**Background**

A builder of sheet-working machines needs a positioning unit that takes a steel sheet by its edge and draws it through the machine. It is a cartesian unit: a column travels on the machine's bed, two carriages run across it, and each carriage has a lift with a clamp head. The heads grip behind the column; the fitter works from the front. The maker is a contract metalwork shop that builds 200 units a year.

**Goals**

- Carry 20 kg on each carriage at up to 5 m/s², with the load's centre up to 50 mm past the head's rim. Wider sheets lie on the machine's table. Sheets are 1 to 3 mm thick.
- Set the carriages' centres anywhere from 500 to 800 mm apart.
- Raise each head by at least 250 mm, at 200 mm/s or more, and stop at any height.
- Keep hold of the sheet, and keep it up, if air or power fails.
- Survive a carriage running into the end of its travel at 1 m/s.
- Let every guide block be greased without taking off a cover.

**Constraints**

- The bed has two size 25 profile rails, 626 mm between centres. The customer wants one guide size throughout, for spares.
- The customer fits the three rack gearmotors. The column's has four M8 screws on 152 x 114 mm and needs a 140 mm opening. Each carriage's gives 10 N m at a 25-tooth, module 2 pinion.
- Height with the heads raised: at most 1,850 mm above the bed's rail seats.
- Mass without gearmotors: at most 500 kg, for the shop's hoist.
- The carriages' track must lie level with the bed within 0.3 mm per metre.
- Oil mist and scale are present; air is at 6 bar.
- Price aim: €15,000 ex works.
- The shop's mill has 700 mm under its spindle. There is money for jigs, none for patterns or moulds.

---

**What the loads ask**

- Lifting: the ram with its head and load is about 35 kg. At 5 m/s² it needs 35 × (9.81 + 5) = 518 N.
- Overhang: 20 kg, 50 mm past the rim, puts 20 × 14.81 × 0.05 = 14.8 N m on the grip.
- Collision: I reckoned with 95 kg for a loaded carriage; as drawn it comes to about 100 kg, and its gearmotor adds to that. For 95 kg at 1 m/s, I estimate that a 40 mm rubber buffer gives by 17 mm and passes on 8,600 N. A test must confirm this.

**Decisions**

1. **One pedestal under one beam.** A portal with posts outside the carriages needs about 1.3 m of clear width, twice the bed's gauge, and so outriggers. I choose a tapered pedestal 350 mm wide on a 764 x 647 mm base, with a 1,250 mm beam on top. Four long size 25 blocks carry the base, 510 mm apart along the bed.

2. **Both carriages share two rails and one rack.** Separate tracks would double the rails, racks and ground seats, against the price aim. Sharing gives each carriage 350 mm of travel, with its centre 114 to 464 mm from the beam's middle. The price is that they share the middle: the machine's controller must keep them more than 440 mm apart. Buffers between the masts take its faults.

3. **Carriages in front, lifts behind.** The gearmotors face the fitter and the heads face the sheet. A bridge over the beam joins the two. A lift standing on the bridge loses: the shelf's top is at 1,220 mm, and a 700 mm ram on it reaches 1,920 mm even when lowered. Hung behind the beam, the raised head with open jaws reaches 1,641 mm.

4. **Four blocks on each carriage.** The overhanging load is 296 N at about 0.54 m from the rails, or 160 N m. Rails 180 mm apart turn that into 890 N, shared by two blocks. The lift's own weight adds to it, but even all 100 kg out there would put only 2.2 kN on a block, and makers rate size 25 at about 20 kN. The gearmotor gives 10 / 0.025 = 400 N, which is 4.0 m/s² on 100 kg, before friction and its own mass. A jack screw lifts its flange until the pinion meshes.

5. **A ball screw for each lift.** A belt on a 40 mm pulley would need 518 × 0.02 = 10.4 N m, so a gearbox of more than 8:1. A 16 x 5 screw needs none. The 400 W servo's 1.27 N m gives 1,436 N at 90% efficiency, and 3,000 rpm gives 250 mm/s. The screw hangs from its bearing unit, so the load's weight keeps it in tension. A holding brake in the motor keeps the load up.

6. **An aluminium ram on a steel rail.** The blocks stand 290 mm apart on the mast and are 84 mm long. With 280 mm of stroke the rail must measure at least 654 mm; I take 700. At the bottom it still passes the upper block by 11 mm, and at the top the lower one by 35 mm. The 80 x 100 x 10 mm tube weighs 6 kg; in steel it would weigh nearly 18.

7. **Jaws that keep their grip.** Each 25 mm cylinder pulls with 0.6 × 412 mm² = 247 N. A ground pin in two bushes keeps the bite's moment off the rod. I estimate 460 N for the two jaws after friction, and about 19 N m of resistance about the rim. A pilot-operated check valve in the shutting port traps the air if the supply fails.

8. **Stops sized for the blow.** The buffer meets the end stop 67 mm in front of its first screw row. There the 50 x 20 mm section, cut by counterbores and holes, sees about 384 MPa. That is above S355's yield, so this piece is 42CrMo4 on M8 class 12.9 screws; it must be ordered quenched and tempered, for at least 650 MPa. The centre stop behind the neck is braced by a tongue of the neck's cap.

9. **A hollow beam.** A solid bar of the same outline, 1,250 x 257 x 71.5 mm, would weigh 180 kg. A windowed 12 mm web with two rail bars and two hollow chords weighs about a third of that.

10. **Shims in place of a machined sole.** From sole to beam top the column measures 960 mm, too tall for the mill, and outside machining would cost money on every unit. The sole stays as rolled. Four 1.5 mm laminated shims peel in 0.05 mm layers; over bolts 320 mm apart, one layer tilts the beam by 0.16 mm per metre.

**Cables, hoses and grease**

- Seven panel sockets sit under a rear hood. Cables rise inside the pedestal, leave through slots in its sides, and run through a large chain to each carriage and a small one to each ram.
- Twelve bulkhead unions take the air; eight are used.
- Each of the 16 guide blocks has its own nipple: four on the base, eight on the carriages, four on the masts. The carriages' nipples are angled forward, past the ribs.

**How the pieces are made at 200 a year**

- Base, column, carriages and bridges: mostly laser-cut S355 plate, with flat bar and hollow section in the beam, welded in fixtures. Only working seats are milled or ground. Patterns for castings are ruled out.
- Rail and rack seats: ground in one holding, with the column on its back, so that they are parallel.
- Bridges: bolted and dowelled to the carriage plates, because a welded one would keep the cutter from the block seats.
- Masts: laser-cut 20 mm plate, with block and drive seats milled in one holding.
- Rams: sawn aluminium box section, grooved and tapped after the cap is welded on.
- Drive housings, nut brackets and jaws: milled from sawn blocks.
- Lugs and grease blocks: sawn bright bar, drilled.
- Trays, covers and hood: laser-cut sheet, bent where needed.
- Bought: guides, rack, screws, servos, cylinders, chains, sensors and fittings.

**Order of assembly and service**

1. Fit blocks, covers and grease manifold to the base.
2. Dowel and bolt the column on, and peel the shims until the beam is square.
3. Press the rack against its shoulder, lay the upper rail against its pins, and clock the lower rail to the upper.
4. Slide each carriage on from its end, then fit its end stop.
5. Build each lift on its mast at the bench. Run the ram to the top and tighten the nut there, so that it lies on the screw's line. Bolt the mast to the bridge.
6. Fit heads, trays, chains and harness.

For service, a lift comes off with its mast after four M10 screws, once its lines are freed. The pedestal's front cover opens the wiring.

**Check against the brief**

- 20 kg at 5 m/s²: met by the lift: 518 N take 0.46 N m, and spinning up rotor, coupling and screw about 0.5, of 1.27 N m. Missed across the beam, where the customer's gearmotor gives at most 4.0 m/s². Before release the customer must agree to a stronger one on the same flange: the carriage takes 100 × 5 × 0.025 = 12.5 N m, plus friction and the gearmotor's own mass, and these two must still be worked out. The model is still drawn for the present gearmotor. Along the bed the 5 m/s² rests on the customer's drive. Grip at 50 mm overhang: 14.8 N m against an estimated 19; to be tested.
- Sheets of 1 to 3 mm: met, the jaws open 9 mm.
- Spacing: met, 440 to 928 mm.
- Lift: met, 280 mm for 250 and 250 mm/s for 200, at any height.
- Air or power failure: valves and brakes are fitted; to be tested. The customer must confirm that his air valves don't switch to opening without power, which would release the grip.
- Collision at 1 m/s: to be tested, as the buffer force is an estimate; first the stops must be reckoned again for the true mass with gearmotor.
- Greasing: missed on the masts as drawn. There are 16 nipples for 16 blocks and no cover hides them, but on each mast the lower nipple's axis runs 1 mm off the plate of the chain's hanger, which begins 19 mm ahead; a gun's coupler is about 15 mm across. The mast's own plate lies only 7 mm from both nipples' axes, so both must be angled or moved, and a gun tried there.
- Bed rails, guide size and gearmotor seats: met, 626 mm between centres, size 25 throughout, and four M8 on 152 x 114 mm round a 140 mm opening.
- Height: met, 1,641 mm of 1,850.
- Mass: met on paper. My early estimate was 388 kg, and the pieces as drawn add up to about 419 kg; the first unit must be weighed.
- Level: to be tested; the shims' step is 0.16 mm per metre.
- Price: not costed; this must be done before release. Shared rails, the unmachined sole and welded plate serve it.

Weak spots still open: the rails have sealed blocks but no bellows against scale, and the EPDM grommets swell in oil mist. Bellows and NBR grommets must go into the model. The servo's peak thrust of 4,297 N against a lift stop must still be checked against the bearing unit's rating, and the torque capped if that is lower.

The gravest one: a load hanging more than 60 mm past the rim may open the grip at full acceleration, and the sheet could fall on someone. The manual therefore sets the brief's 50 mm as the limit, where the load puts 14.8 of the estimated 19 N m on the grip. It also forbids running the unit until the machine's guards, which the customer builds, keep people from under the sheet.

design.py (build123d, millimetres) builds the pieces and their assembly, and ends with product, the parts list, where each made piece names the folder of its shop programs. Its other words: bodies: what moves as one, the first standing still; joins: how the copies of a body hold; joints: a tree, each at 0 in the pose drawn; stops: copies that meet at the end of a range; loops: pins that close a linkage; couples: gears, screws, belts and cables; cables: drawn only; order: each copy with the way it comes from, and how far; show: about six seconds of the product at work; stands: false if it is held, hung or bolted down; mounted: what a wall, door or bench holds; part_of: the larger machine; carries: the load of its use; yearly: how many are made in a year; spec: the ratings, loads, sizes and flows of such a product; drives: what moves each axis; tools: tool points with their payload. Part 1 of 4:

FILE: design.py
"""Travelling-column positioning unit: a column on X rails, two Y carriages on its beam, and a lift with a clamp head behind each.

The three rack gearmotors (X, Y left, Y right) are fitted by the builder of the host machine, so their seats stand open
and these axes have no drive here. 
On a carriage, u runs outward from its middle; heights there count from the rails' midline."""

from collections import defaultdict
from functools import cache
from math import acos, atan2, cos, degrees, dist, pi, radians, sin, tan

from build123d import *


LEFT, RIGHT = -1, 1
SIDES = {LEFT: "left", RIGHT: "right"}


def grid(xs, ys):
    return [(x, y) for x in xs for y in ys]


def both(half, middle=0):
    return (middle - half, middle + half)


def moved(points, by):
    return [(x + by[0], y + by[1]) for x, y in points]


def symmetric(half):
    return half + [(-x, y) for x, y in reversed(half)]


# Metric fasteners, by thread diameter
PITCH = {3: 0.5, 4: 0.7, 5: 0.8, 6: 1, 8: 1.25, 10: 1.5, 12: 1.75}
TAP_DRILL = {3: 2.5, 4: 3.3, 5: 4.2, 6: 5, 8: 6.8, 10: 8.5, 12: 10.2}
CLEAR = {3: 3.4, 4: 4.5, 5: 5.5, 6: 6.6, 8: 9, 10: 11, 12: 13.5}  # ISO 273, medium
COUNTERBORE = {4: 8, 6: 11, 8: 15, 10: 18}  # DIN 974
SUNK = {m: m + 1 for m in COUNTERBORE}
CAP_HEAD = {3: (5.5, 2.5), 4: (7, 3), 5: (8.5, 4), 6: (10, 5), 8: (13, 6), 10: (16, 8), 12: (18, 10)}  # ISO 4762: head, key
FLAT_HEAD = {4: (9, 2.5), 6: (13.4, 4)}  # ISO 10642: head, key
DOWEL, DOWEL_L, DOWEL_TIGHT, DOWEL_FREE = 8, 20, 7.98, 8.03  # ISO 2338
LEAD_IN, WASHER_T, CORNER_R, WINDOW_R = 0.5, 1.6, 5, 15
GROUND, RUN_OUT, SEAT_R, SEAT_PLAY = 0.5, 20, 10, 1  # grinding stock; a milled seat's run-out, corner and free side

# Profile rails and ball guide blocks, size 25
RAIL_W, RAIL_H, RAIL_PITCH, RAIL_FLOOR = 23, 22, 60, 13
RAIL_FLANK = [(11.5, 0), (11.5, 6), (8, 9), (8, 12), (11.5, 15), (11.5, 21), (10.5, 22)]
BLOCK_W, BLOCK_H, BLOCK_GAP, BLOCK_CAP, BLOCK_PORT, BLOCK_THREAD = 48, 40, 5.5, 13, 6, {6: 8, 8: 14}
BLOCK_SEAT, BLOCK_SUNK = 2, 8  # depth of every block's machined seat, and of the counterbores that leave an M6x16 six turns in it
BLOCK_L, BLOCK_HOLES = 84, grid(both(17.5), both(17.5))
LONG_BLOCK_L, LONG_BLOCK_HOLES = 105, grid(both(25), both(17.5))
WIDE_BLOCK_W, WIDE_BLOCK_H, WIDE_BLOCK_HOLES = 70, 36, grid(both(22.5), both(28.5))

X_GAUGE, X_BLOCK_Y = 313, (-334, 176)
X_RAIL_L, X_RAIL_REAR, X_RANGE, RAIL_STOP_L, RAIL_STOP_H = 1140, 292, (-400, 40), 20, 34

# Base; x and y are the product's
BASE_HALF, BASE_Y, BASE_T = 382, (-405, 242), 20
BASE_UNDER = BLOCK_H - BLOCK_SEAT
BASE_Z = BASE_UNDER + BASE_T
X_SEATS = [both(BLOCK_W / 2 + SEAT_PLAY, -X_GAUGE),
           (X_GAUGE - BLOCK_W / 2, X_GAUGE + BLOCK_W / 2 + SEAT_PLAY)]  # the right blocks lie against a shoulder
BASE_WELL = (both(118), (-80, 62), 20)
X_BLOCK_HOLES = [(x + b, y + a) for x, y in grid(both(X_GAUGE), X_BLOCK_Y) for a, b in LONG_BLOCK_HOLES]
STUDS, STUD_L, STUD_DEPTH = [min(X_BLOCK_HOLES), max(X_BLOCK_HOLES)], 85, 6
X_BLOCK_SCREWS = [p for p in X_BLOCK_HOLES if p not in STUDS]
SEAT_T, SEAT_Y, SEAT_HALF = 3 - GROUND, (-300, -143), 378  # a gearmotor's seat is a welded pad, so that it can be ground
DRIVE_SEAT_X, DRIVE_AT, DRIVE_OPENING = (-SEAT_HALF, -50), (-196, -222), 140
DRIVE_SEAT_HOLES = grid(both(76, DRIVE_AT[0]), both(57, DRIVE_AT[1]))
HATCH_SEAT_X, HATCH_SEAT_HOLES = (33, SEAT_HALF), [(65, -213), (65, -235)]
DRIVE_SEAT_R, HATCH_SEAT_R = 10, 20
HATCH, HATCH_OPENING, HATCH_SCREWS = ((103, 286), (-295, -158)), ((130, 259), (-275, -178)), [(272, -172), (117, -281)]
COVER_T = 2
ACCESS_AT, ACCESS_SIZE, ACCESS_OPENING = (248, -20), (180, 112), (140, 80)
ACCESS_HOLES = grid(both(82), both(46))
ACCESS_SCREWS = [(s * ACCESS_AT[0] + x, ACCESS_AT[1] + y) for s in SIDES for x, y in ACCESS_HOLES]
ADJUSTER_AT, ADJUSTER_SIZE, ADJUSTER_PITCH, ADJUSTER_AXIS = (-70, -220), (20, 42, 25), 11, 10
ADJUSTER_SCREWS = grid([ADJUSTER_AT[0]], both(ADJUSTER_PITCH, ADJUSTER_AT[1]))
STRIKERS, STRIKER_SIZE, STRIKER_HOLES = grid(both(205), (-352, 178)), (66, 70, 20), grid(both(20), both(22.5))
STRIKER_SCREWS = [(x + a, y + b) for x, y in STRIKERS for a, b in STRIKER_HOLES]
CAM_AT, CAM_SIZE, CAM_HOLES = (390, -20), (68, 150, 8), grid([-23], both(52))
TAB_AT, TAB_SIZE, TAB_HOLES = (376, 182), (52, 68, 4), grid([-14], (-3, -24))
X_SENSOR_AT, X_SENSOR_SIZE = (293, 190), (28, 22, 14)
MANIFOLD_AT, MANIFOLD_SIZE, MANIFOLD_PORTS, MANIFOLD_HOLES = (-50, -338), (30, 64, 20), grid(both(8), both(24)), grid([0], both(9))
MANIFOLD_OUTLETS, OUTLET_D = moved(MANIFOLD_PORTS, MANIFOLD_AT), 11  # each takes a push-in fitting
RIB_T, RIB_H, RIB_Y = 12, 91, (-125, 90)
RIB_HALF = [(376, 0), (376, 10), (342, 43), (226, 43), (180, 80), (180, RIB_H)]
RIB_SLOT, RIB_SLOT_AT = (120, 52), (90, 52)
SPINE = [(0, 0), (0, 60), (-85, 45), (-235, 45), (-270, 10), (-270, 0)]
PAD_HALF, PAD_Y, PAD_T = 185, (-134, 120), 15 - GROUND
SHIM_SIZE = (36, 36, 1.5)
FOOT_BOLTS, FOOT_DOWELS, DRAIN = grid(both(160), (-85, 62)), grid(both(95), [-15]), 20

# Pedestal and neck; heights count from the top of the foot
COLUMN_HALF, FOOT_Y, FOOT_T, WALL = 175, (-127, 102), 15, 10
FOOT_Z = BASE_Z + RIB_H + PAD_T + SHIM_SIZE[2] + FOOT_T
COLUMN_H, BACK_Y, NECK_Y, CHEEK_X = 668, 85, 12, 132
NECK_HALF, NECK_FOOT = 275, 485  # the neck plate reaches down behind the front plate's edge and backs their seam
NECK_FLARE = [(COLUMN_HALF, 578), (NECK_HALF, 638), (NECK_HALF, COLUMN_H)]
SLOPE, SLOPE_Y, FRONT_L, FRONT_T = 15, -119, 506, 6
COVER_HALF, COVER_SPAN, COVER_SCREWS = 173, (3, 496), grid(both(152), (34, 480))
CAP_Y, CAP_T, FOOT_LAND = (9, 98), 20, 3
CENTRE_STOP_Y, CENTRE_STOP_H, CENTRE_STOP_T, CAP_TONGUE = 189, 56, 20, (100, 18)  # the tongue's half widths at root and tip
BACK_WINDOWS = [(both(116), (25, 210), 20), (both(110), (256, 480), 30)]
REAR_COVER, REAR_COVER_SCREWS = (both(130), (240, 496), 10), grid(both(118), (254, 482))
SIDE_WINDOW_Z, SIDE_WINDOW_Y, SIDE_FRAME, AIR_WAY = (35, 190), 30, 32, 42
FRONT_WINDOWS, DRIVER_SLOT, DRIVER_SLOT_AT = grid([both(118)], ((55, 180), (240, FRONT_L - 50))), (106, 20), 143
RIB_WINDOW, NECK_RIB_HOLE = (both(108), (-10, 71), WINDOW_R), 30
NECK_WINDOW, CAP_WINDOW = (76, 52, 10), (both(250), (32, 76), WINDOW_R)
BULKHEAD_RIB_Z, NECK_RIB_Z, INNER_RIB_T = 226, 500, 6
NECK_PAD_Z, NECK_PAD_SIZE = 606, (120, 82, 6)
NECK_PAD_SCREWS, NECK_PAD_HOLES = grid(both(50), both(30)), [(50, 15), (-50, -15)]
ARM_SIZE, ARM_WALL, ARM_L, ARM_Z, ARM_SLOT_X = 60, 4, 596, 274, 105
ARM_SLOT = (both(45, ARM_SLOT_X), both(19), 8)
ARM_HOLES = grid((ARM_L - 190, ARM_L - 15), both(16)) + [(120, -16), (195, 16)]
BULKHEAD_X, BULKHEAD_Y, BULKHEAD_SIZE, BULKHEAD_FLANGE = 414, 56, (180, 52), 26
BULKHEAD_HOLES, BULKHEAD_HOLE, BULKHEAD_R = grid(range(-75, 76, 30), (-14, -37)), 12.5, 5
BULKHEAD_SCREWS = grid(both(60), [-16])
HOOD_HALF, HOOD_Z, HOOD_DROP, HOOD_DEPTH, HOOD_CORNER, HOOD_R, HOOD_T = 368, 229, 100, 270, 130, 10, 3
HOOD_SCREWS, HOOD_HOLES = grid(both(160), (-22, -78)), grid(both(328), [-80])
SOCKETS, SOCKET_Z = {"Power socket": (85, 20), "Encoder socket": (50, 20), "Sensor socket": (18, 16)}, -55  # x, hole
SOCKET_PLACES = {name: symmetric([(x, SOCKET_Z)]) for name, (x, _) in SOCKETS.items()}
COLUMN_SOCKET, SOCKET_THREAD, SOCKET_PLAY, BACKSHELL_L = (0, -82), 12, 0.3, 42
SOCKET_PLACES["Sensor socket"].append(COLUMN_SOCKET)
HARNESS_SLOT, HARNESS_SLOT_SIZE, GUARD_T, GUARD_LIP, ENTRY_H = (45, 455), (60, 32, 8), 1.5, 4, 10  # an M23 plug passes the slot

# Chain trays
TRAY_X, TRAY_Y, TRAY_W, TRAY_Z, TRAY_T, TRAY_LIP = (73, 655), -176, 208, 738, 2, 20
TRAY_SCREW, TRAY_ROW_X, TRAY_SLOT = (155, -16), 112, (18, 7)
TRAY_SLOTS, TRAY_HOLES = grid([TRAY_ROW_X], both(14)), grid([TRAY_ROW_X], both(54))
SPARE_CHAIN_HOLES = {LEFT: [], RIGHT: grid((211, 235), both(87))}  # for a longer chain
TRAY_WINDOW_BACK, TRAY_WINDOW_W, TRAY_WINDOW_Y = 37, 56, (33, 73)
TRAY_WINDOW_SIZE = (TRAY_WINDOW_W, TRAY_WINDOW_Y[1] - TRAY_WINDOW_Y[0], CORNER_R)
TIE_PLATE_SIZE, TIE_PLATE_HOLES, TRAY_TIE_Y, UNDER_TIE_Y, SHELF_TIE_Y = (52, 16, 11), grid(both(20), [0]), 18, 88, 28
SUPPORT_T, TRAY_ARM_X, TRAY_ARM_T, STIFFENER_T, STIFFENER_Y = 6, 132, 15, 6, 12
SUPPORT_HALF, SUPPORT_X, SUPPORT_CORNER = 102, 118, 40
SUPPORT_WINDOWS = grid([(430, 610)], [both(25, y) for y in both(53)])
TRAY_ARM = [(0, 0), (-240, 0), (-240, -12), (-170, -26), (0, -36)]
STIFFENER = [(0, 0), (490, 0), (490, -10), (0, -24)]
TRAY_FLANGE_Z, TRAY_FLANGE_SIZE, TRAY_FLANGE_HOLES = 722, (80, 68, 8), grid(both(27), both(24))

# Beam; heights count from the rails' midline
BEAM_HALF, BEAM_SPAN = 625, (-142, 115)
MID_Z = FOOT_Z + COLUMN_H + CAP_T - BEAM_SPAN[0]
Y_RAIL_L, Y_GAUGE = 1230, 90
BAR_T, UPPER_BAR, LOWER_BAR = 20 - GROUND, (75, 115), (-142, -62)
RAIL_PINS, RAIL_PIN_H = grid((-540, -180, 180, 540), [Y_GAUGE + (RAIL_W + DOWEL) / 2]), 4
WEB_Y, WEB_T, CHORD_D, CHORD_WALL, CHORD_R = RAIL_H + BAR_T, 12, 40, 4, 6
WINDOWS, WINDOW_Z, WEB_WINDOW_R = [(56, 261), (297, 398), (434, 562)], (-36, 51), 12
UPRIGHT_PAD_Z, UPRIGHT_PAD_H, UPRIGHT_PAD_T = 20, 58, 3
CENTRE_PLATE_T, CENTRE_PLATE_SCREWS, CENTRE_PLATE_HOLES = 4, grid(both(45), both(17)), grid(both(15), both(17))
MODULE, RACK_TEETH, RACK_SIZE, PRESSURE_ANGLE, PINION_TEETH = 2, 194, 24, 20, 25
RACK_Y, RACK_SHOULDER, RACK_CHAMFER = WEB_Y + GROUND, UPPER_BAR[0] + GROUND, 2  # seat and shoulder are ground with the rails' seats
RACK_SEAT = (both(BEAM_HALF), (WINDOW_Z[1], RACK_SHOULDER))
RACK_LINE = RACK_SHOULDER - RACK_SIZE + MODULE
RACK_SCREWS, RACK_DOWELS, RACK_THREAD = grid(range(-540, 541, 120), [64]), [(0, 64)], 12
DRIP_Z, DRIP_SIZE, DRIP_SCREWS = -60, (24, 23), grid(range(-600, 601, 150), [15])
STRIP_HALF, STRIP_Y, STRIP_T, STRIP_SCREWS = 635, (12, 84), 3, grid(range(-600, 601, 300), [32])
POST_T, STOP_Y, STOP_H, STOP_T = 20, (-45, 94), 50, 20
STOP_SCREWS = grid((64, 84), both(13))
FLAG_AT, FLAG_SIZE = (251, -110.5), (36, 18, 5)

# Carriages
CARRIAGE_X = {LEFT: 292, RIGHT: 464}
PLATE_HALF, PLATE_SPAN, PLATE_T = 125, (-163, 188), 20
PLATE_BACK = RAIL_H - BLOCK_H + BLOCK_SEAT
PLATE_FRONT = PLATE_BACK - PLATE_T
Y_BLOCKS = grid(both(90), both(Y_GAUGE))
Y_BLOCK_SCREWS = [(u + a, z + b) for u, z in Y_BLOCKS for a, b in BLOCK_HOLES]  # the standard 35 x 35 pattern
TOP_WINDOW = (both(60), (137, 174), 14)
EDGE_HOLES = grid([PLATE_T / 2], (-20, 8))
DRIVE_HALF, DRIVE_SPAN, DRIVE_R = 62.5, (-120, 143), 18
PINION_Z = RACK_LINE - MODULE * PINION_TEETH / 2
OVAL, OVAL_Z = (114, 80), 21
GEARBOX_HOLES = grid(both(35), both(56, PINION_Z) + both(74, PINION_Z))
JACK_Z, JACK_SIZE, JACK_AXIS, JACK_TIP, JACK_L, JACK_HOLES = -138, (30, 24, 22), 11, -109, 80, grid(both(10), [0])
BLOCK_SEAT_U = (42, PLATE_HALF + RUN_OUT)  # the upper blocks lie against the side of their seat
BLOCK_SEATS = [(us, zs) for us in (BLOCK_SEAT_U, (-BLOCK_SEAT_U[1], -BLOCK_SEAT_U[0]))
               for zs in ((Y_GAUGE - BLOCK_W / 2 - SEAT_PLAY, Y_GAUGE + BLOCK_W / 2), both(BLOCK_W / 2 + SEAT_PLAY, -Y_GAUGE))]
DATUM_PAD_Z, DATUM_PAD_SIZE = 181, (96, 14, 3)
SIDE_RIB_U, SIDE_RIB_T, GUSSET_T = 90, 12, 10
SHELF_Z, SHELF_T, JOINT_GAP = 190, 20, 1
SHELF_TOP, SHELF_FRONT = SHELF_Z + SHELF_T, PLATE_FRONT + JOINT_GAP
MAST_Y, MAST_T, MAST_SEAT, MAST_FLANGE_T = 195, 20, 1, 12
FLANGE_Y = MAST_Y + MAST_SEAT
SHELF_REAR = MAST_Y - 6  # leaves the flange a land for the bead, clear of the mast
RIB_FRONT, RIB_TOE, RIB_RELIEF_Y, RIB_RELIEF = -70, (-150, -110), -56, (-44, 104)  # the relief clears the gearmotor's flange
SIDE_RIB = [(PLATE_FRONT, RIB_TOE[0]), (RIB_RELIEF_Y, RIB_TOE[0]), (RIB_FRONT, RIB_TOE[1]), (RIB_FRONT, RIB_RELIEF[0]),
            *grid([RIB_RELIEF_Y], RIB_RELIEF), (RIB_FRONT, RIB_RELIEF[1]), *grid((RIB_FRONT, PLATE_FRONT), [SHELF_TOP - JOINT_GAP])]
TOP_RIB = [(RIB_FRONT, SHELF_TOP), (RIB_FRONT, 268), (-40, 282), (135, 282), (145, SHELF_TOP)]
# The bridge over the beam is bolted on, so that the cutter reaches the block seats
BRIDGE_Y, BRIDGE_FLANGE_Z, BRIDGE_FLANGE_T = PLATE_BACK - BLOCK_SEAT, 122, 14
BRIDGE_SEAT = (both(PLATE_HALF + RUN_OUT), (BRIDGE_FLANGE_Z - SEAT_PLAY, PLATE_SPAN[1] + RUN_OUT))
BRIDGE_SCREWS, BRIDGE_DOWELS, DRIVER_HOLE = grid(both(110), (134, 170)), grid(both(72), [152]), 14
SHELF = [(-PLATE_HALF, SHELF_FRONT), (PLATE_HALF, SHELF_FRONT), (PLATE_HALF, SHELF_REAR), (-154, SHELF_REAR), (-154, -10)]
SHELF_SCREWS = grid([-142], (80, 160))  # they wait under the shelf for a bracket of the host's
MAST_FLANGE = ((-160, 102), (62, SHELF_Z))
SHELF_WINDOW, FLANGE_WINDOW = (both(66), (45, 160), 20), ((-62, 36), (88, 166), WINDOW_R)
GUSSET_Z, GUSSET_SLANT, GUSSET_KNEE = (68, 155), (158, 70), (20, 128)
MAST_BOLTS, MAST_DOWELS = grid((-145, 60), (92, 168)), grid((-145, 60), [130])
TOP_Z, TOP_T, TOP_HALF, TOP_Y, TONGUE_HALF, TONGUE_Y = 245, 8, 120, (-283, -83), 68, 25
SPACER_U, SPACER_W, SPACER_Y, SPACER_SCREW_Y = 46, 20, (-36, 24), (-23, 11)
# Buffer lugs: size, height of the buffer's axis, screws and dowel behind the face
LONG_LUG, TALL_LUG = ((70, 44, 26), 13, grid([-42], both(14)), -58), ((36, 44, 42), 22, grid([-14], both(14)), -26)
OUTER_LUG, MEETING_LUG, INNER_LUG = (131, 0), (-190, -112), (-74, -190)  # u of the face, and height
BUFFER_D, BUFFER_L, BUFFER_STUD, BUFFER_FORCE = 40, 30, 10, 8600  # 95 kg at 1 m/s squeeze one by 17 mm
Y_OUTER, Y_INNER = BEAM_HALF - OUTER_LUG[0] - BUFFER_L, CENTRE_STOP_T / 2 - INNER_LUG[0] + BUFFER_L
Y_CLOSEST = 2 * (BUFFER_L - MEETING_LUG[0])  # the heads are then still 40 apart
GREASE_U, GREASE_Z, GREASE_SIZE, GREASE_PORTS, GREASE_HOLES = 121, 150, (14, 68, 14), (24, -8), grid([2], (8, -24))
GREASE_SCREWS = [(s * (GREASE_U - x), GREASE_Z - s * y) for s in SIDES for x, y in GREASE_HOLES]
FITTING_L, ELBOW_H, PORT_THREAD, PORT_DEPTH, TUBE_D, TUBE_BORE = 14, 8, 5, 6, 4, 2.5
NIPPLE_AXIS, NIPPLE_DIP = 7.5, 15  # an angled nipple looks forward and a little down, past rib and chain

# Masts, lifts and their drives
MAST_BACK = MAST_Y + MAST_T
LIFT_SEAT_Y = MAST_BACK - BLOCK_SEAT
MAST = [(-160, -380), (-38, -380), (-38, -60), (-10, 10), (152, 125), (152, 322), (-185, 322), (-185, 307), (-160, 307)]
MAST_SLOT, MAST_SLOT_SIZE = (54, 226), (64, 32, 8)
MAST_SPARE = (-56, 257)
RAM_U, LIFT_BLOCK_Z, LIFT_STROKE = -96, (-45, 245), 280
LIFT_BLOCK_SCREWS = [(RAM_U + b, z + a) for z in LIFT_BLOCK_Z for a, b in WIDE_BLOCK_HOLES]
RAM_W, RAM_D, RAM_WALL, RAM_L, RAM_TOP, RAM_SEAT, LIFT_RAIL_L = 80, 100, 10, 700, 298, 1, 700
LIFT_RAIL_Y = LIFT_SEAT_Y + WIDE_BLOCK_H
RAM_Y = LIFT_RAIL_Y - RAM_SEAT + RAM_D / 2
RAM_CAP_SIZE, RAM_CAP_PAD, RAM_CAP_STEP = (74, 94, 14), 31, 2
RAM_Z, RAM_GROOVE = RAM_TOP - RAM_L / 2, both(RAIL_W / 2 + 0.05)
LIFT_STOP_U, LIFT_STOP_Z, LIFT_STOP_SIZE, LIFT_STOP_HOLES = -129, (-248, 312), (58, 20, 30), (2, 22)
LIFT_STOP_STEP, LIFT_STOP_PIN, LIFT_STOP_PIN_L = (17, 10), -8, 30
LIFT_BUFFER_AT, LIFT_BUFFER_D, LIFT_BUFFER_L = (-18, 16), 20, 15
LIFT_STOP_SCREWS = grid([LIFT_STOP_U + u for u in LIFT_STOP_HOLES], LIFT_STOP_Z)
STOP_BAR_L = LIFT_STOP_Z[1] - LIFT_STOP_Z[0] - LIFT_STOP_SIZE[1] - 2 * LIFT_BUFFER_L - LIFT_STROKE
STOP_BAR_AT, STOP_BAR_SIZE = (255, (sum(LIFT_STOP_Z) - LIFT_STROKE) / 2), (72, STOP_BAR_L, 20)
STOP_BAR_HOLES = grid([21], range(-90, 91, 60))
SCREW_U, SCREW_OFFSET, SCREW_D, SCREW_LEAD, SCREW_L = -8, 40, 16, 5, 350
SCREW_Y = LIFT_SEAT_Y + SCREW_OFFSET
HOUSING_Z, HOUSING_H, HOUSING_HALF, HOUSING_EAR, HOUSING_FOOT = 94, 92, 32, 47, 12
HOUSING_SCREWS, HOUSING_DOWELS, HOUSING_RECESS = grid(both(39.5), (15, 77)), grid(both(39.5), [46]), 65
# Seats in the mast's back: the blocks lie against the inner side of theirs, which also clears their grease fittings
LIFT_SEATS = [*[((RAM_U - WIDE_BLOCK_W / 2, RAM_U + WIDE_BLOCK_W / 2 + SEAT_PLAY), (z - 45, z + 57)) for z in LIFT_BLOCK_Z],
              (both(HOUSING_EAR + SEAT_PLAY, SCREW_U), (HOUSING_Z - SEAT_R, HOUSING_Z + HOUSING_H + SEAT_R))]
FLANGE_SEAT = ((MAST_FLANGE[0][0] - RUN_OUT, MAST_FLANGE[0][1] + SEAT_R), (MAST_FLANGE[1][0] - SEAT_R, MAST_FLANGE[1][1] + SEAT_R))
MOTOR_SIZE, MOTOR_L, MOTOR_PILOT, MOTOR_CIRCLE, MOTOR_SHAFT, MOTOR_PLUGS = 60, 135, 50, 70, (14, 30), (88, 120)  # 60 mm servo flange
MOTOR_FLANGE, PLUG_L = 7, 16
KEYS = {10: (3, 1.2), 14: (5, 2)}  # DIN 6885, by shaft: width, and height above the shaft
MOTOR_TORQUE, MOTOR_PEAK, MOTOR_RPM, SCREW_EFFICIENCY = 1.27, 3.8, 3000, 0.9
SUPPORT_PILOT, SUPPORT_CIRCLE, SUPPORT_FLANGE, SUPPORT_L, JOURNAL_D, JOURNAL_L = 36, 44, 10, 29, 12, 38  # FK12 fixed bearing unit
LOCK_NUT_SIZE, LOCK_SCREW_L, LOCK_KEY_HOLE = (19, 19, 8), 4, 4.5  # RN12
COUPLING_Z, COUPLING_D, COUPLING_L, COUPLING_HUB, SCREW_END_D, SCREW_END_L = HOUSING_Z + 29, 39, 48, 15, 10, 15
COUPLING_SLIT, CLAMP_SEAT, CLAMP_KEY_HOLE = 1.5, 5, 9
COUPLING_SCREWS = grid([13.5], (COUPLING_HUB / 2, COUPLING_L - COUPLING_HUB / 2))
NUT_D, NUT_L, NUT_CIRCLE, NUT_FLANGE, NUT_Z = 28, 42, 38, 10, -236  # DIN 69051 nut 16 x 5
NUT_BRACKET_T, NUT_BRACKET_HALF, NUT_BRACKET_R, NUT_BORE = 30, 26, 8.5, NUT_D + 0.4
NUT_EAR, NUT_EAR_L, NUT_BRACKET_SCREWS = 21, 76, grid((40, 66), (7, 23))
TONGUE_W, TONGUE_H, KEYWAY_W, KEYWAY_DEPTH = 6, 2.5, 6.03, 3  # the bracket's tongue in the ram
BRACKET_U, BRACKET_Z = RAM_U + RAM_W / 2 - RAM_SEAT, NUT_Z + NUT_BRACKET_T / 2
RAM_SIDE_CUTS = [(both(NUT_BRACKET_T / 2 + SEAT_PLAY, BRACKET_Z - RAM_Z), RAM_SEAT), (both(KEYWAY_W / 2, BRACKET_Z - RAM_Z), RAM_SEAT + KEYWAY_DEPTH)]
SWITCH_H, SWITCH_HOLES, SWITCH_FLANGE, Y_SWITCH_Z, LIFT_SWITCH = 32, both(14.5), 5, -114, (-122, -350)
SENSOR_BOX_AT, SENSOR_BOX_SIZE, SENSOR_PORTS, SENSOR_BOX_HOLES = (110, 168), (30, 110, 18), range(32, -33, -16), grid([0], both(48))
MAST_GREASE_AT, MAST_GREASE_L, MAST_GREASE_PORTS, MAST_GREASE_HOLES = (60, 280), 56, both(8), grid([0], both(21))
EARTH_LUG_T, EARTH_LUG_L, EARTH_BARREL, RIB_EARTH_Y, MAST_EARTH, HOST_EARTH = 2, 22, 6, -26, (65, 118), (-160, 90)

# Clamp heads; y counts from the middle of the ram
HEAD_T, HEAD_HALF, HEAD_Y, TAIL_HALF, LEDGE_Y = 20, 104, (100, 215), 36, (100, 225)
LEDGE_Z = RAM_TOP + RAM_CAP_SIZE[2] - HEAD_T
RAMP_L, RAMP_ANGLE = 10, 25  # the sheet's lead-in, on the plate's rim and under each jaw's nose
HEAD_FLARE, FLARE_R, HEAD_R = [(TAIL_HALF, 45), (70, HEAD_Y[0])], 25, 6
HEAD_SCREWS, HEAD_DOWELS, LEDGE_SCREWS = grid(both(20), both(28)), grid([0], both(28)), grid(both(42), (120, 185))
JAWS, JAW_SIZE, JAW_PIN, JAW_R, JAW_STROKE, EDGE_STOP = grid(both(84), [148]), (38, 44, 10), -14, 8, 9, (0, 134)
GUIDE_D, GUIDE_L, BUSH_L = 10, 50, 15
BUSH_D, BUSH_BORE, BUSH_SEAT = 12.04, 10.05, 12.01  # ISO 3547 bush as sold; its 12 H7 seat closes the bore to 10.02
GUIDE_PIN_D, GUIDE_TIGHT = 9.98, 9.93  # the 10 f7 pin, and its hole in the jaw
LINING, LINING_T, LINING_PROUD = (both(15), (7, 20), 3), 2, 0.3
CYLINDER_SIZE, CYLINDER_L, CYLINDER_BORE, ROD_D, ROD_THREAD = 40, 47, 25, 10, 12  # face to ISO 21287, bore 25
AIR_BAR, PAYLOAD = 6, 20
CYLINDER_HOLES, CYLINDER_PORTS = grid(both(13), both(13)), grid([0], (-7, -40))  # the upper port shuts the jaw
VALVE_L, VALVE_BRANCH, JAW_SWITCH_SIZE, JAW_SWITCH_Z = 22, 15, (3, 5, 24), -44

# Large energy chains; headings of the links in degrees, from the tray on (the last two close the loop)
LINK_PITCH, LINK_H, CHAIN_W, LINK_SKIN, LINK_WALL, LINK_PIN = 67, 64, 188, 5, 11, 20
LINK_FACE, LINK_PLAY, LINK_PANEL, BAR_HOLE = 60, 0.2, (30, 24, 0.8), 4
END_L, END_BLOCK, END_CHEEK, END_FLANGE, END_SCREWS = 83, 47, 16, 8, grid((71, 47), both(87))
CHAIN_START, CHAIN_END_U = {LEFT: 258, RIGHT: 417}, 131
CHAIN_HEADINGS = {LEFT: [0, 0, 4, 14, 26, 41, 59, 76, 93, 112, 131, 150], RIGHT: [0, 0, 3, 10, 24, 40, 56, 75, 92, 111, 130, 147]}
CHAIN_RESTING = {LEFT: 3, RIGHT: 0}  # counted with the tray, though the last two lift off it near the inner end

# Hanging chains of the lifts
SMALL_PITCH, SMALL_H, SMALL_W, SMALL_SKIN, SMALL_PIN, SMALL_BAR, SMALL_Y, SMALL_SCREWS = 56, 46, 66, 4, 14, 9, 418, both(14)
HANGER_T, HANGER_R, HANGER_U, HANGER_Z, HANGER_H, HANGER_FLANGE = 6, 10, 182, 253, 50, 85
HANGER_END, HANGER_SCREWS = ((165, 240), (-122, 74), 6), grid((-72, -44), [0])
SMALL_START_Z, SMALL_END_Z, TOW_T, TOW_Y, TOW_H, TOW_SCREWS = 116, -400, 5, (285, 448), 36, (298, 328)
HANGER_CHAIN_HOLES = [(SMALL_Y - MAST_BACK + y, SMALL_START_Z + SMALL_PITCH / 2 - HANGER_Z) for y in SMALL_SCREWS]
TIE_AT, TIE_SIZE, TIE_HOLES = (SMALL_Y, 224), (36, 44, 20), grid([0], both(11.5))
HANGER_TIE_HOLES = moved(TIE_HOLES, (TIE_AT[0] - MAST_BACK, TIE_AT[1] - HANGER_Z))
TOW_Z = SMALL_END_Z + SMALL_PITCH / 2
SMALL_HEADINGS = [-90, -91, -92, -93, -93, -93, -93, -93, -101, -115, -135, -160, -189]
SMALL_RESTING = 5  # links that hang straight through the whole stroke

# Harness: diameters and lanes side by side
EARTH_LANE, CABLE_LANES, AIR_LANES, SWITCH_LANE = -23, [(8, -16), (6, -7), (5, 0)], range(6, 22, 5), 26
TRUNK_Y, RISER_X, JAW_LEAD_LANES = -46, 85, both(12.5)
RAM_TIE_Z, RAM_TIED_Y = (-150, 190), RAM_Y + RAM_D / 2 + TIE_PLATE_SIZE[2]  # the head's lines are tied to the ram's back
# Clips of the home switches' leads: the place of the lead, and the way from there to the clip's screw
LEAD_D, CLIP_W, CLIP_T, CLIP_REACH, CLIP_HOLE = 4, 10, 1, 8, 4.8  # DIN 72571
Y_LEAD_X, LIFT_LEAD_U = 44, -48
PLATE_CLIPS, BRIDGE_CLIPS = [((Y_LEAD_X, z), (1, 0)) for z in both(57)], [((Y_LEAD_X, 129.5), (1, 0))]
MAST_CLIPS = [((LIFT_LEAD_U, z), (-1, 0)) for z in (-290, -135, 20)] + [((45, 60), (0, 1))]


# Features that many pieces share. Most work on the part or sketch being built; the others return points, places or sections.


def span(xs, ys, r=0, mode=Mode.ADD):
    """A rectangle from side to side, with corners of radius r."""
    with Locations((sum(xs) / 2, sum(ys) / 2)):
        size = abs(xs[1] - xs[0]), abs(ys[1] - ys[0])
        RectangleRounded(*size, r, mode=mode) if r else Rectangle(*size, mode=mode)


def outline(points, mode=Mode.ADD):
    turn = sum(a[0] * b[1] - a[1] * b[0] for a, b in zip(points, points[1:] + points[:1]))
    Polygon(*(points if turn > 0 else points[::-1]), align=None, mode=mode)


def corners(sketch, points):
    return [v for v in sketch.vertices() if any(dist((v.X, v.Y), p) < 0.01 for p in points)]


def bolt_circle(d):
    return grid(both(d / 2 * cos(pi / 4)), both(d / 2 * cos(pi / 4)))


def slab(xs, ys, zs, mode=Mode.ADD):
    with Locations((sum(xs) / 2, sum(ys) / 2, sum(zs) / 2)):
        Box(*(abs(b - a) for a, b in (xs, ys, zs)), mode=mode)


def barrel(d, zs, mode=Mode.ADD):
    with Locations((0, 0, sum(zs) / 2)):
        Cylinder(d / 2, abs(zs[1] - zs[0]), mode=mode)


def blank(size, r=0):
    """A plate about the origin, standing on z = 0."""
    with BuildSketch(mode=Mode.PRIVATE) as face:
        span(both(size[0] / 2), both(size[1] / 2), r)
    extrude(face.sketch, size[2])


UP, DOWN, FRONT, REAR, EAST, WEST = (0, 0, 1), (0, 0, -1), (0, -1, 0), (0, 1, 0), (1, 0, 0), (-1, 0, 0)


def facing(way, level, points):
    """Places on the face that looks along way at that level; points give the two other coordinates, in the order x, y, z."""
    axis = [abs(w) for w in way].index(1)
    return [Location(Plane((*p[:axis], level, *p[axis:]), x_dir=REAR if axis == 0 else EAST, z_dir=way)) for p in points]


def drilled(places, d, depth):
    with Locations(*places):
        barrel(d, (-depth, 0), Mode.SUBTRACT)


def through(points, d):
    with Locations(*points):
        Hole(d / 2)


def tapped(places, m, depth):
    """A blind thread, drilled two pitches deeper."""
    drilled(places, m, depth)
    drilled(places, TAP_DRILL[m], depth + 2 * PITCH[m])


def reamed(places, d, depth):
    """A blind dowel hole, drilled a little deeper."""
    drilled(places, d, depth)
    drilled(places, round(d - 0.2, 1), depth + 1.5)


def counterbored(places, m, thickness, sunk=None):
    """For a cap screw whose head lies 1 below the face, or is sunk as given."""
    drilled(places, CLEAR[m], thickness)
    drilled(places, COUNTERBORE[m], sunk or SUNK[m])


def recess(seats, level, depth, r=SEAT_R):
    """Milled seats, from that level upward, or downward if the depth is negative."""
    with BuildSketch(Plane.XY.offset(level), mode=Mode.PRIVATE) as floors:
        for seat in seats:
            span(*seat, r)
    extrude(floors.sketch, depth, mode=Mode.SUBTRACT)


def ramp(tip, level, way, half):
    """Bevels the end at y = tip, from the face at that level; way is 1 if the bevel rises."""
    with BuildSketch(Plane.YZ, mode=Mode.PRIVATE) as wedge:
        outline([(tip - RAMP_L, level), (tip, level), (tip, level + way * RAMP_L * tan(radians(RAMP_ANGLE)))])
    extrude(wedge.sketch, half, both=True, mode=Mode.SUBTRACT)


def countersunk(points, m, thickness):
    with Locations(*facing(UP, thickness, points)):
        CounterSinkHole(CLEAR[m] / 2, FLAT_HEAD[m][0] / 2, counter_sink_angle=90)


def angle_section(a, b, t, r=None):
    """A sheet bent square to an inner radius r (or t), its heel on the origin and its legs reaching to x = a and y = b."""
    ta, tb = (t if a > 0 else -t), (t if b > 0 else -t)
    with BuildSketch(mode=Mode.PRIVATE) as section:
        outline([(0, 0), (a, 0), (a, tb), (ta, tb), (ta, b), (0, b)])
        fillet(corners(section, [(0, 0)]), (r or t) + t)
        fillet(corners(section, [(ta, tb)]), r or t)
    return section.sketch


def tube_section(w, h, wall, r):
    with BuildSketch(mode=Mode.PRIVATE) as section:
        span(both(w / 2), both(h / 2), r)
        span(both(w / 2 - wall), both(h / 2 - wall), max(r - wall, 0), Mode.SUBTRACT)
    return section.sketch


def clip_screws(clips):
    return [(x + CLIP_REACH * a, z + CLIP_REACH * b) for (x, z), (a, b) in clips]


def rail_holes(length):
    count = int((length - 40) // RAIL_PITCH) + 1
    return [(k - (count - 1) / 2) * RAIL_PITCH for k in range(count)]


# The base


@cache
def make_base_plate():
    with BuildPart() as part:
        with BuildSketch():
            span(both(BASE_HALF), BASE_Y, CORNER_R)
            span(*HATCH_OPENING, WINDOW_R, Mode.SUBTRACT)
            span(*BASE_WELL, Mode.SUBTRACT)
            for x in both(ACCESS_AT[0]):
                span(both(ACCESS_OPENING[0] / 2, x), both(ACCESS_OPENING[1] / 2, ACCESS_AT[1]), WINDOW_R, Mode.SUBTRACT)
            with Locations(DRIVE_AT):
                Circle(DRIVE_OPENING / 2, mode=Mode.SUBTRACT)
        extrude(amount=BASE_T)
        recess([(xs, BASE_Y) for xs in X_SEATS], 0, BLOCK_SEAT, 0)
        counterbored(facing(UP, BASE_T, X_BLOCK_SCREWS), 6, BASE_T, BLOCK_SUNK)
        through(STUDS, CLEAR[6])
        through(MANIFOLD_OUTLETS, OUTLET_D)
        through(STRIKER_SCREWS, CLEAR[8])
        through(DRIVE_SEAT_HOLES, 8)
        through(ADJUSTER_SCREWS + HATCH_SCREWS + moved(CAM_HOLES, CAM_AT) + moved(TAB_HOLES, TAB_AT), 6)
        through(ACCESS_SCREWS + HATCH_SEAT_HOLES + moved(MANIFOLD_HOLES, MANIFOLD_AT), 5)
        tapped(facing(UP, BASE_T, [X_SENSOR_AT]), 4, 9)
    return part.part


@cache
def make_base_rib():
    with BuildPart() as part:
        with BuildSketch():
            outline(symmetric(RIB_HALF))
            with Locations(*symmetric([RIB_SLOT_AT])):
                SlotOverall(*RIB_SLOT, mode=Mode.SUBTRACT)
        extrude(amount=RIB_T)
    return part.part


@cache
def make_base_spine():
    with BuildPart() as part:
        with BuildSketch():
            outline(SPINE)
        extrude(amount=RIB_T)
    return part.part


@cache
def make_pedestal_pad():
    with BuildPart() as part:
        with BuildSketch():
            span(both(PAD_HALF), PAD_Y, CORNER_R)
            Circle(DRAIN / 2, mode=Mode.SUBTRACT)
        extrude(amount=PAD_T)
        through(FOOT_BOLTS, 12)
        through(FOOT_DOWELS, DOWEL_TIGHT)
    return part.part


@cache
def make_base_drive_plate():
    """The seat of the X gearmotor, whose pinion reaches the bed's rack through the opening."""
    with BuildPart() as part:
        with BuildSketch() as face:
            span(DRIVE_SEAT_X, SEAT_Y)
            fillet(face.vertices().group_by(Axis.X)[-1], DRIVE_SEAT_R)
            with Locations(DRIVE_AT):
                Circle(DRIVE_OPENING / 2, mode=Mode.SUBTRACT)
        extrude(amount=SEAT_T)
        through(DRIVE_SEAT_HOLES, CLEAR[8])
        through(ADJUSTER_SCREWS, CLEAR[6])
    return part.part


@cache
def make_hatch_plate():
    with BuildPart() as part:
        with BuildSketch() as face:
            span(HATCH_SEAT_X, SEAT_Y)
            fillet(face.vertices().group_by(Axis.X)[0], HATCH_SEAT_R)
            span(*HATCH_OPENING, WINDOW_R, Mode.SUBTRACT)
        extrude(amount=SEAT_T)
        through(HATCH_SCREWS, CLEAR[6])
        through(HATCH_SEAT_HOLES, CLEAR[5])
    return part.part


@cache
def make_hatch_cover():
    with BuildPart() as part:
        with BuildSketch():
            span(*HATCH, 8)
        extrude(amount=COVER_T)
        through(HATCH_SCREWS, CLEAR[6])
    return part.part


@cache
def make_access_cover():
    with BuildPart() as part:
        blank((*ACCESS_SIZE, COVER_T), CORNER_R)
        through(ACCESS_HOLES, CLEAR[5])
    return part.part


@cache
def make_adjuster_block():
    """Its set screw pushes the X gearmotor's pinion into mesh."""
    width, _, height = ADJUSTER_SIZE
    with BuildPart() as part:
        blank(ADJUSTER_SIZE)
        counterbored(facing(UP, height, grid([0], both(ADJUSTER_PITCH))), 6, height)
        drilled(facing(EAST, width / 2, [(0, ADJUSTER_AXIS)]), 6, width)
    return part.part


@cache
def make_striker():
    """Hangs under the base and meets the bed's buffers"""
    with BuildPart() as part:
        blank(STRIKER_SIZE, 4)
        through(STRIKER_HOLES, 8)
    return part.part


@cache
def make_limit_cam():
    """Passes the bed's limit switches."""
    with BuildPart() as part:
        blank(CAM_SIZE, 2)
        through(CAM_HOLES, CLEAR[6])
    return part.part


@cache
def make_home_tab():
    with BuildPart() as part:
        blank(TAB_SIZE, 3)
        through(TAB_HOLES, CLEAR[6])
    return part.part


@cache
def make_grease_manifold():
    """Four upright passages, each with a nipple on top and the line to one X block underneath."""
    with BuildPart() as part:
        blank(MANIFOLD_SIZE)
        through(MANIFOLD_HOLES, CLEAR[5])
        through(MANIFOLD_PORTS, 6)
    return part.part


# The pedestal, its neck and its arm


def slope_y(z):
    return SLOPE_Y + z * tan(radians(SLOPE))


@cache
def make_pedestal_foot():
    with BuildPart() as part:
        with BuildSketch():
            span(both(COLUMN_HALF + FOOT_LAND), FOOT_Y, FOOT_LAND)
            Circle(DRAIN / 2, mode=Mode.SUBTRACT)
        extrude(amount=FOOT_T)
        through(FOOT_BOLTS, CLEAR[12])
        through(FOOT_DOWELS, DOWEL_FREE)
    return part.part


@cache
def make_pedestal_back():
    with BuildPart() as part:
        with BuildSketch():
            outline(symmetric([(COLUMN_HALF, 0)] + NECK_FLARE))
            for window in BACK_WINDOWS:
                span(*window, Mode.SUBTRACT)
        extrude(amount=WALL)
        through(moved(HOOD_SCREWS, (0, HOOD_Z)) + REAR_COVER_SCREWS + [HOST_EARTH], 6)
    return part.part


@cache
def make_pedestal_side():
    neck, (low, high) = NECK_Y + WALL, SIDE_WINDOW_Z
    with BuildPart() as part:
        with BuildSketch():
            outline([(SLOPE_Y, 0), (BACK_Y, 0), (BACK_Y, COLUMN_H), (neck, COLUMN_H), (neck, NECK_FOOT), (slope_y(NECK_FOOT), NECK_FOOT)])
            with BuildSketch(mode=Mode.SUBTRACT) as window:
                outline([(slope_y(low) + SIDE_FRAME, low), (SIDE_WINDOW_Y, low), (SIDE_WINDOW_Y, high), (slope_y(high) + SIDE_FRAME, high)])
                fillet(window.vertices(), WINDOW_R)
            with Locations((BACK_Y - ARM_SIZE / 2, ARM_Z)):
                Circle(AIR_WAY / 2, mode=Mode.SUBTRACT)  # way for the air lines
            with Locations(HARNESS_SLOT):
                RectangleRounded(*HARNESS_SLOT_SIZE, mode=Mode.SUBTRACT)
        extrude(amount=WALL)
    return part.part


@cache
def make_pedestal_front():
    """The frame under the cover; its slots let a driver reach the front foot bolts"""
    with BuildPart() as part:
        with BuildSketch():
            span(both(COLUMN_HALF), (0, FRONT_L))
            for window in FRONT_WINDOWS:
                span(*window, 25, Mode.SUBTRACT)
            with Locations(*symmetric([(FOOT_BOLTS[0][0], DRIVER_SLOT_AT)])):
                SlotOverall(*DRIVER_SLOT, rotation=90, mode=Mode.SUBTRACT)
        extrude(amount=FRONT_T)
        through(COVER_SCREWS, 6)
    return part.part


@cache
def make_pedestal_rib():
    with BuildPart() as part:
        with BuildSketch():
            span(both(CHEEK_X), (slope_y(BULKHEAD_RIB_Z + INNER_RIB_T) + 1, BACK_Y))
            span(*RIB_WINDOW, Mode.SUBTRACT)
        extrude(amount=INNER_RIB_T)
        through(grid(both(RISER_X), [RIB_EARTH_Y]), 6)
    return part.part


@cache
def make_neck_rib():
    with BuildPart() as part:
        blank((2 * CHEEK_X, BACK_Y - NECK_Y - WALL, INNER_RIB_T))
        through([(0, 0)], NECK_RIB_HOLE)
    return part.part


@cache
def make_pedestal_cover():
    with BuildPart() as part:
        with BuildSketch():
            span(both(COVER_HALF), COVER_SPAN, 10)
        extrude(amount=COVER_T)
        through(COVER_SCREWS, CLEAR[6])
    return part.part


@cache
def make_rear_cover():
    """Shuts the harness in"""
    with BuildPart() as part:
        with BuildSketch():
            span(*REAR_COVER)
        extrude(amount=COVER_T)
        through(REAR_COVER_SCREWS, CLEAR[6])
    return part.part


@cache
def make_neck_plate():
    with BuildPart() as part:
        with BuildSketch():
            outline(symmetric([(COLUMN_HALF, NECK_FOOT)] + NECK_FLARE))
            with Locations((0, NECK_PAD_Z)):
                RectangleRounded(*NECK_WINDOW, mode=Mode.SUBTRACT)
        extrude(amount=WALL)
        through(moved(NECK_PAD_SCREWS, (0, NECK_PAD_Z)), 4)
        through(symmetric(moved(TRAY_FLANGE_HOLES, (TRAY_ARM_X, TRAY_FLANGE_Z - FOOT_Z))), 8)
    return part.part


@cache
def make_neck_pad():
    with BuildPart() as part:
        blank(NECK_PAD_SIZE, 6)
        countersunk(NECK_PAD_SCREWS, 4, NECK_PAD_SIZE[2])
        through(NECK_PAD_HOLES, CLEAR[6])
    return part.part


@cache
def make_neck_cap():
    """Its tongue braces the centre stop"""
    with BuildPart() as part:
        with BuildSketch():
            span(both(NECK_HALF), CAP_Y, 2)
            outline(symmetric([(CAP_TONGUE[0], CAP_Y[1]), (CAP_TONGUE[1], CENTRE_STOP_Y)]))
            span(*CAP_WINDOW, Mode.SUBTRACT)
        extrude(amount=CAP_T)
    return part.part


@cache
def make_centre_stop():
    """Hangs behind the neck, and ends the inward travel of both carriages"""
    with BuildPart() as part:
        with BuildSketch():
            span((BACK_Y + WALL, CENTRE_STOP_Y), (COLUMN_H - CENTRE_STOP_H, COLUMN_H))
        extrude(amount=CENTRE_STOP_T)
    return part.part


@cache
def make_side_arm():
    """Tows the host's chain and leads its air lines into the pedestal."""
    with BuildPart() as part:
        extrude(Plane.YZ * tube_section(ARM_SIZE, ARM_SIZE, ARM_WALL, 2 * ARM_WALL), ARM_L)
        with BuildSketch(Plane.XZ):
            span(*ARM_SLOT)
        extrude(amount=-ARM_SIZE, mode=Mode.SUBTRACT)
        screws = moved(BULKHEAD_SCREWS, (BULKHEAD_X - CHEEK_X - WALL, BULKHEAD_Y - BACK_Y + ARM_SIZE / 2))
        drilled(facing(DOWN, -ARM_SIZE / 2, screws), 4, ARM_WALL)
        drilled(facing(UP, ARM_SIZE / 2, ARM_HOLES), 5, ARM_WALL)
    return part.part


@cache
def make_arm_cap():
    with BuildPart() as part:
        blank((ARM_SIZE, ARM_SIZE, ARM_WALL), 2 * ARM_WALL)
    return part.part


@cache
def make_bulkhead_plate():
    width, height = BULKHEAD_SIZE
    with BuildPart() as part:
        extrude(Plane.YZ * angle_section(-BULKHEAD_FLANGE, -height, COVER_T), width / 2, both=True)
        fillet(part.edges().filter_by(Axis.Y).group_by(Axis.Z)[0], BULKHEAD_R)
        drilled(facing(REAR, 0, BULKHEAD_HOLES), BULKHEAD_HOLE, COVER_T)
        drilled(facing(UP, 0, BULKHEAD_SCREWS), CLEAR[4], COVER_T)
    return part.part

@cache
def make_rear_hood():
    """Roofs the sockets at which the host's cables arrive."""
    with BuildPart() as part:
        extrude(Plane.YZ * angle_section(HOOD_DEPTH, -HOOD_DROP, HOOD_T), HOOD_HALF, both=True)
        fillet(part.edges().filter_by(Axis.Y).group_by(Axis.Z)[0], HOOD_R)
        chamfer(part.edges().filter_by(Axis.Z).group_by(Axis.Y)[-1].sort_by(Axis.X)[-1], HOOD_CORNER)
        fillet(part.edges().filter_by(Axis.Z).filter_by_position(Axis.Y, HOOD_DEPTH - HOOD_CORNER - 1, HOOD_DEPTH + 1), HOOD_R)
        drilled(facing(FRONT, 0, HOOD_SCREWS), CLEAR[6], HOOD_T)
        drilled(facing(FRONT, 0, HOOD_HOLES), CLEAR[8], HOOD_T)
        for name, (_, d) in SOCKETS.items():
            drilled(facing(FRONT, 0, SOCKET_PLACES[name]), d + SOCKET_PLAY, HOOD_T)
    return part.part


# The chain trays; x counts from the column's middle and y from the chain's


def chain_screws(side):
    return [(CHAIN_START[side] - x, y) for x, y in END_SCREWS]


def harness_x(side):
    return CHAIN_START[side] - TRAY_WINDOW_BACK


def harness_window(side):
    """Where the harness rises into the chain's fixed end"""
    return both(TRAY_WINDOW_W / 2, harness_x(side)), TRAY_WINDOW_Y, CORNER_R


def tray_tie_screws(side, y=TRAY_TIE_Y):
    return moved(TIE_PLATE_HOLES, (harness_x(side), y))


def tray_openings(side):
    with BuildSketch(mode=Mode.PRIVATE) as openings:
        span(*harness_window(side))
        with Locations(*chain_screws(side), *SPARE_CHAIN_HOLES[side], *TRAY_HOLES, TRAY_SCREW):
            Circle(CLEAR[6] / 2)
        with Locations(*tray_tie_screws(side)):
            Circle(CLEAR[4] / 2)
        with Locations(*TRAY_SLOTS):
            SlotOverall(*TRAY_SLOT, rotation=90)
    return openings.sketch


def tray(side):
    with BuildPart() as part:
        extrude(Plane.YZ.offset(TRAY_X[0]) * Pos(TRAY_W / 2, 0) * angle_section(-TRAY_W / 2, TRAY_LIP, TRAY_T), TRAY_X[1] - TRAY_X[0])
        mirror(about=Plane.XZ)
        extrude(tray_openings(side), TRAY_T, mode=Mode.SUBTRACT)
    return part.part


@cache
def make_right_tray():
    return tray(RIGHT)


@cache
def make_left_tray():
    return mirror(tray(LEFT), about=Plane.YZ)


@cache
def make_tray_support():
    with BuildPart() as part:
        with BuildSketch() as face:
            span((SUPPORT_X, TRAY_X[1]), both(SUPPORT_HALF))
            chamfer(corners(face, [(SUPPORT_X, -SUPPORT_HALF)]), SUPPORT_CORNER)
            for side in SIDES:
                span(*harness_window(side), Mode.SUBTRACT)
            for window in SUPPORT_WINDOWS:
                span(*window, WINDOW_R, Mode.SUBTRACT)
        extrude(amount=SUPPORT_T)
        through(chain_screws(LEFT) + chain_screws(RIGHT) + [TRAY_SCREW], 6)
        through([p for side, y in grid(SIDES, (TRAY_TIE_Y, UNDER_TIE_Y)) for p in tray_tie_screws(side, y)], 4)
    return part.part


@cache
def make_tray_flange():
    with BuildPart() as part:
        blank(TRAY_FLANGE_SIZE, 4)
        through(TRAY_FLANGE_HOLES, CLEAR[8])
    return part.part


@cache
def make_tray_arm():
    with BuildPart() as part:
        with BuildSketch():
            outline(TRAY_ARM)
        extrude(amount=TRAY_ARM_T)
    return part.part


@cache
def make_tray_stiffener():
    with BuildPart() as part:
        with BuildSketch():
            outline(STIFFENER)
        extrude(amount=STIFFENER_T)
    return part.part


# The beam


@cache
def make_beam_web():
    with BuildPart() as part:
        with BuildSketch():
            span(both(BEAM_HALF), BEAM_SPAN)
            for side, (inner, outer) in grid(SIDES, WINDOWS):
                span((side * inner, side * outer), WINDOW_Z, WEB_WINDOW_R, Mode.SUBTRACT)
        extrude(amount=WEB_T)
        recess([RACK_SEAT], WEB_T, -GROUND, 0)
        through(RACK_SCREWS, CLEAR[6])
        through(RACK_DOWELS, DOWEL_TIGHT)
        through(moved(DRIP_SCREWS, (0, DRIP_Z)), 6)
        through(moved(CENTRE_PLATE_SCREWS + CENTRE_PLATE_HOLES, (0, UPRIGHT_PAD_Z)), 4)
    return part.part


@cache
def make_upper_rail_bar():
    """Carries the master rail against a row of pins, and its lower side is the rack's shoulder."""
    middle, edge = sum(UPPER_BAR) / 2, (UPPER_BAR[1] - UPPER_BAR[0]) / 2
    with BuildPart() as part:
        slab(both(BEAM_HALF), (GROUND - edge, edge), (0, BAR_T))
        through(moved(RAIL_PINS, (0, -middle)), DOWEL_TIGHT)
        tapped(facing(UP, BAR_T, grid(rail_holes(Y_RAIL_L), [Y_GAUGE - middle])), 6, 14)
        tapped(facing(REAR, edge, [(x, WEB_Y - y) for x, y in STRIP_SCREWS]), 4, 9)
    return part.part


@cache
def make_lower_rail_bar():
    """The second rail is clocked to the master, so it has no pins."""
    middle = sum(LOWER_BAR) / 2
    with BuildPart() as part:
        blank((2 * BEAM_HALF, LOWER_BAR[1] - LOWER_BAR[0], BAR_T))
        tapped(facing(UP, BAR_T, grid(rail_holes(Y_RAIL_L), [-Y_GAUGE - middle])), 6, 14)
        tapped(facing(UP, BAR_T, symmetric(moved([FLAG_AT], (0, -middle)))), 4, 9)
    return part.part


def chord(heights):
    with BuildPart() as part:
        extrude(Plane.YZ * tube_section(CHORD_D, heights[1] - heights[0], CHORD_WALL, CHORD_R), BEAM_HALF, both=True)
    return part.part


@cache
def make_upper_chord():
    return chord(UPPER_BAR)


@cache
def make_lower_chord():
    return chord(LOWER_BAR)


@cache
def make_end_post():
    with BuildPart() as part:
        with BuildSketch():
            span((WEB_Y + WEB_T, WEB_Y + WEB_T + CHORD_D), (LOWER_BAR[1], UPPER_BAR[0]))
        extrude(amount=POST_T)
        through(STOP_SCREWS, 8)
    return part.part


@cache
def make_end_stop():
    with BuildPart() as part:
        with BuildSketch():
            span(STOP_Y, both(STOP_H / 2), 2)
        extrude(amount=STOP_T)
        counterbored(facing(UP, STOP_T, STOP_SCREWS), 8, STOP_T)
    return part.part


@cache
def make_upright_pad():
    with BuildPart() as part:
        blank((WINDOWS[1][0] - WINDOWS[0][1] - 2, UPRIGHT_PAD_H, UPRIGHT_PAD_T), 1)
    return part.part


@cache
def make_centre_plate():
    with BuildPart() as part:
        blank((2 * WINDOWS[0][0] - 2, UPRIGHT_PAD_H, CENTRE_PLATE_T), 1)
        countersunk(CENTRE_PLATE_SCREWS, 4, CENTRE_PLATE_T)
        through(CENTRE_PLATE_HOLES, CLEAR[4])
    return part.part


@cache
def make_drip_strip():
    """Keeps the rack's grease off the lower rail's seat."""
    with BuildPart() as part:
        extrude(Plane.YZ * angle_section(-DRIP_SIZE[0], DRIP_SIZE[1], COVER_T), BEAM_HALF, both=True)
        drilled(facing(REAR, 0, DRIP_SCREWS), CLEAR[6], COVER_T)
    return part.part


@cache
def make_top_strip():
    with BuildPart() as part:
        with BuildSketch():
            span(both(STRIP_HALF), STRIP_Y, 3)
        extrude(amount=STRIP_T)
        countersunk(STRIP_SCREWS, 4, STRIP_T)
    return part.part


@cache
def make_home_flag():
    with BuildPart() as part:
        blank(FLAG_SIZE, 1)
        countersunk([(0, 0)], 4, FLAG_SIZE[2])
    return part.part


# The carriages


def lug_holes(lug, at, sign, way, level):
    """Threads and dowel hole for a buffer lug whose face stands at that place and looks toward sign."""
    _, _, screws, pin = lug
    tapped(facing(way, level, [(at[0] + sign * x, at[1] + z) for x, z in screws]), 6, 13)
    reamed(facing(way, level, [(at[0] + sign * pin, at[1])]), DOWEL_FREE, DOWEL_L / 2 + 1)


@cache
def make_carriage_plate():
    with BuildPart() as part:
        with BuildSketch():
            span(both(PLATE_HALF), PLATE_SPAN)
            span(*TOP_WINDOW, Mode.SUBTRACT)
            with Locations((0, OVAL_Z)):
                SlotOverall(*OVAL, rotation=90, mode=Mode.SUBTRACT)
        extrude(amount=PLATE_T)
        recess([*BLOCK_SEATS, BRIDGE_SEAT], 0, BLOCK_SEAT)
        counterbored(facing(UP, PLATE_T, Y_BLOCK_SCREWS), 6, PLATE_T, BLOCK_SUNK)
        through(GEARBOX_HOLES, 8)
        through(moved(JACK_HOLES, (0, JACK_Z)), CLEAR[5])
        tapped(facing(UP, PLATE_T, GREASE_SCREWS), 4, 9)
        tapped(facing(DOWN, BLOCK_SEAT, BRIDGE_SCREWS), 8, 13)
        reamed(facing(DOWN, BLOCK_SEAT, BRIDGE_DOWELS), DOWEL_FREE, DOWEL_L / 2 + 1)
        tapped(facing(DOWN, 0, grid(SWITCH_HOLES, [Y_SWITCH_Z])), 3, 7)
        tapped(facing(DOWN, 0, clip_screws(PLATE_CLIPS)), 4, 9)
        for s in SIDES:
            lug_holes(LONG_LUG, (s * OUTER_LUG[0], OUTER_LUG[1]), s, DOWN, 0)
            tapped(facing((s, 0, 0), s * PLATE_HALF, [p[::-1] for p in EDGE_HOLES]), 6, 12)
    return part.part


@cache
def make_side_rib():
    with BuildPart() as part:
        with BuildSketch():
            outline(SIDE_RIB)
        extrude(amount=SIDE_RIB_T)
    return part.part


@cache
def make_top_rib():
    """Carries a side rib's line on over the bridge."""
    with BuildPart() as part:
        with BuildSketch():
            outline(TOP_RIB)
        extrude(amount=SIDE_RIB_T)
    return part.part


@cache
def make_bridge_flange():
    """Is screwed and dowelled to the back of the carriage plate"""
    with BuildPart() as part:
        with BuildSketch():
            span(both(PLATE_HALF), (BRIDGE_FLANGE_Z, SHELF_Z))
            span(*TOP_WINDOW, Mode.SUBTRACT)
        extrude(amount=BRIDGE_FLANGE_T)
        through(BRIDGE_SCREWS, CLEAR[8])
        through(BRIDGE_DOWELS, DOWEL_TIGHT)
        through(clip_screws(BRIDGE_CLIPS), 4)
    return part.part
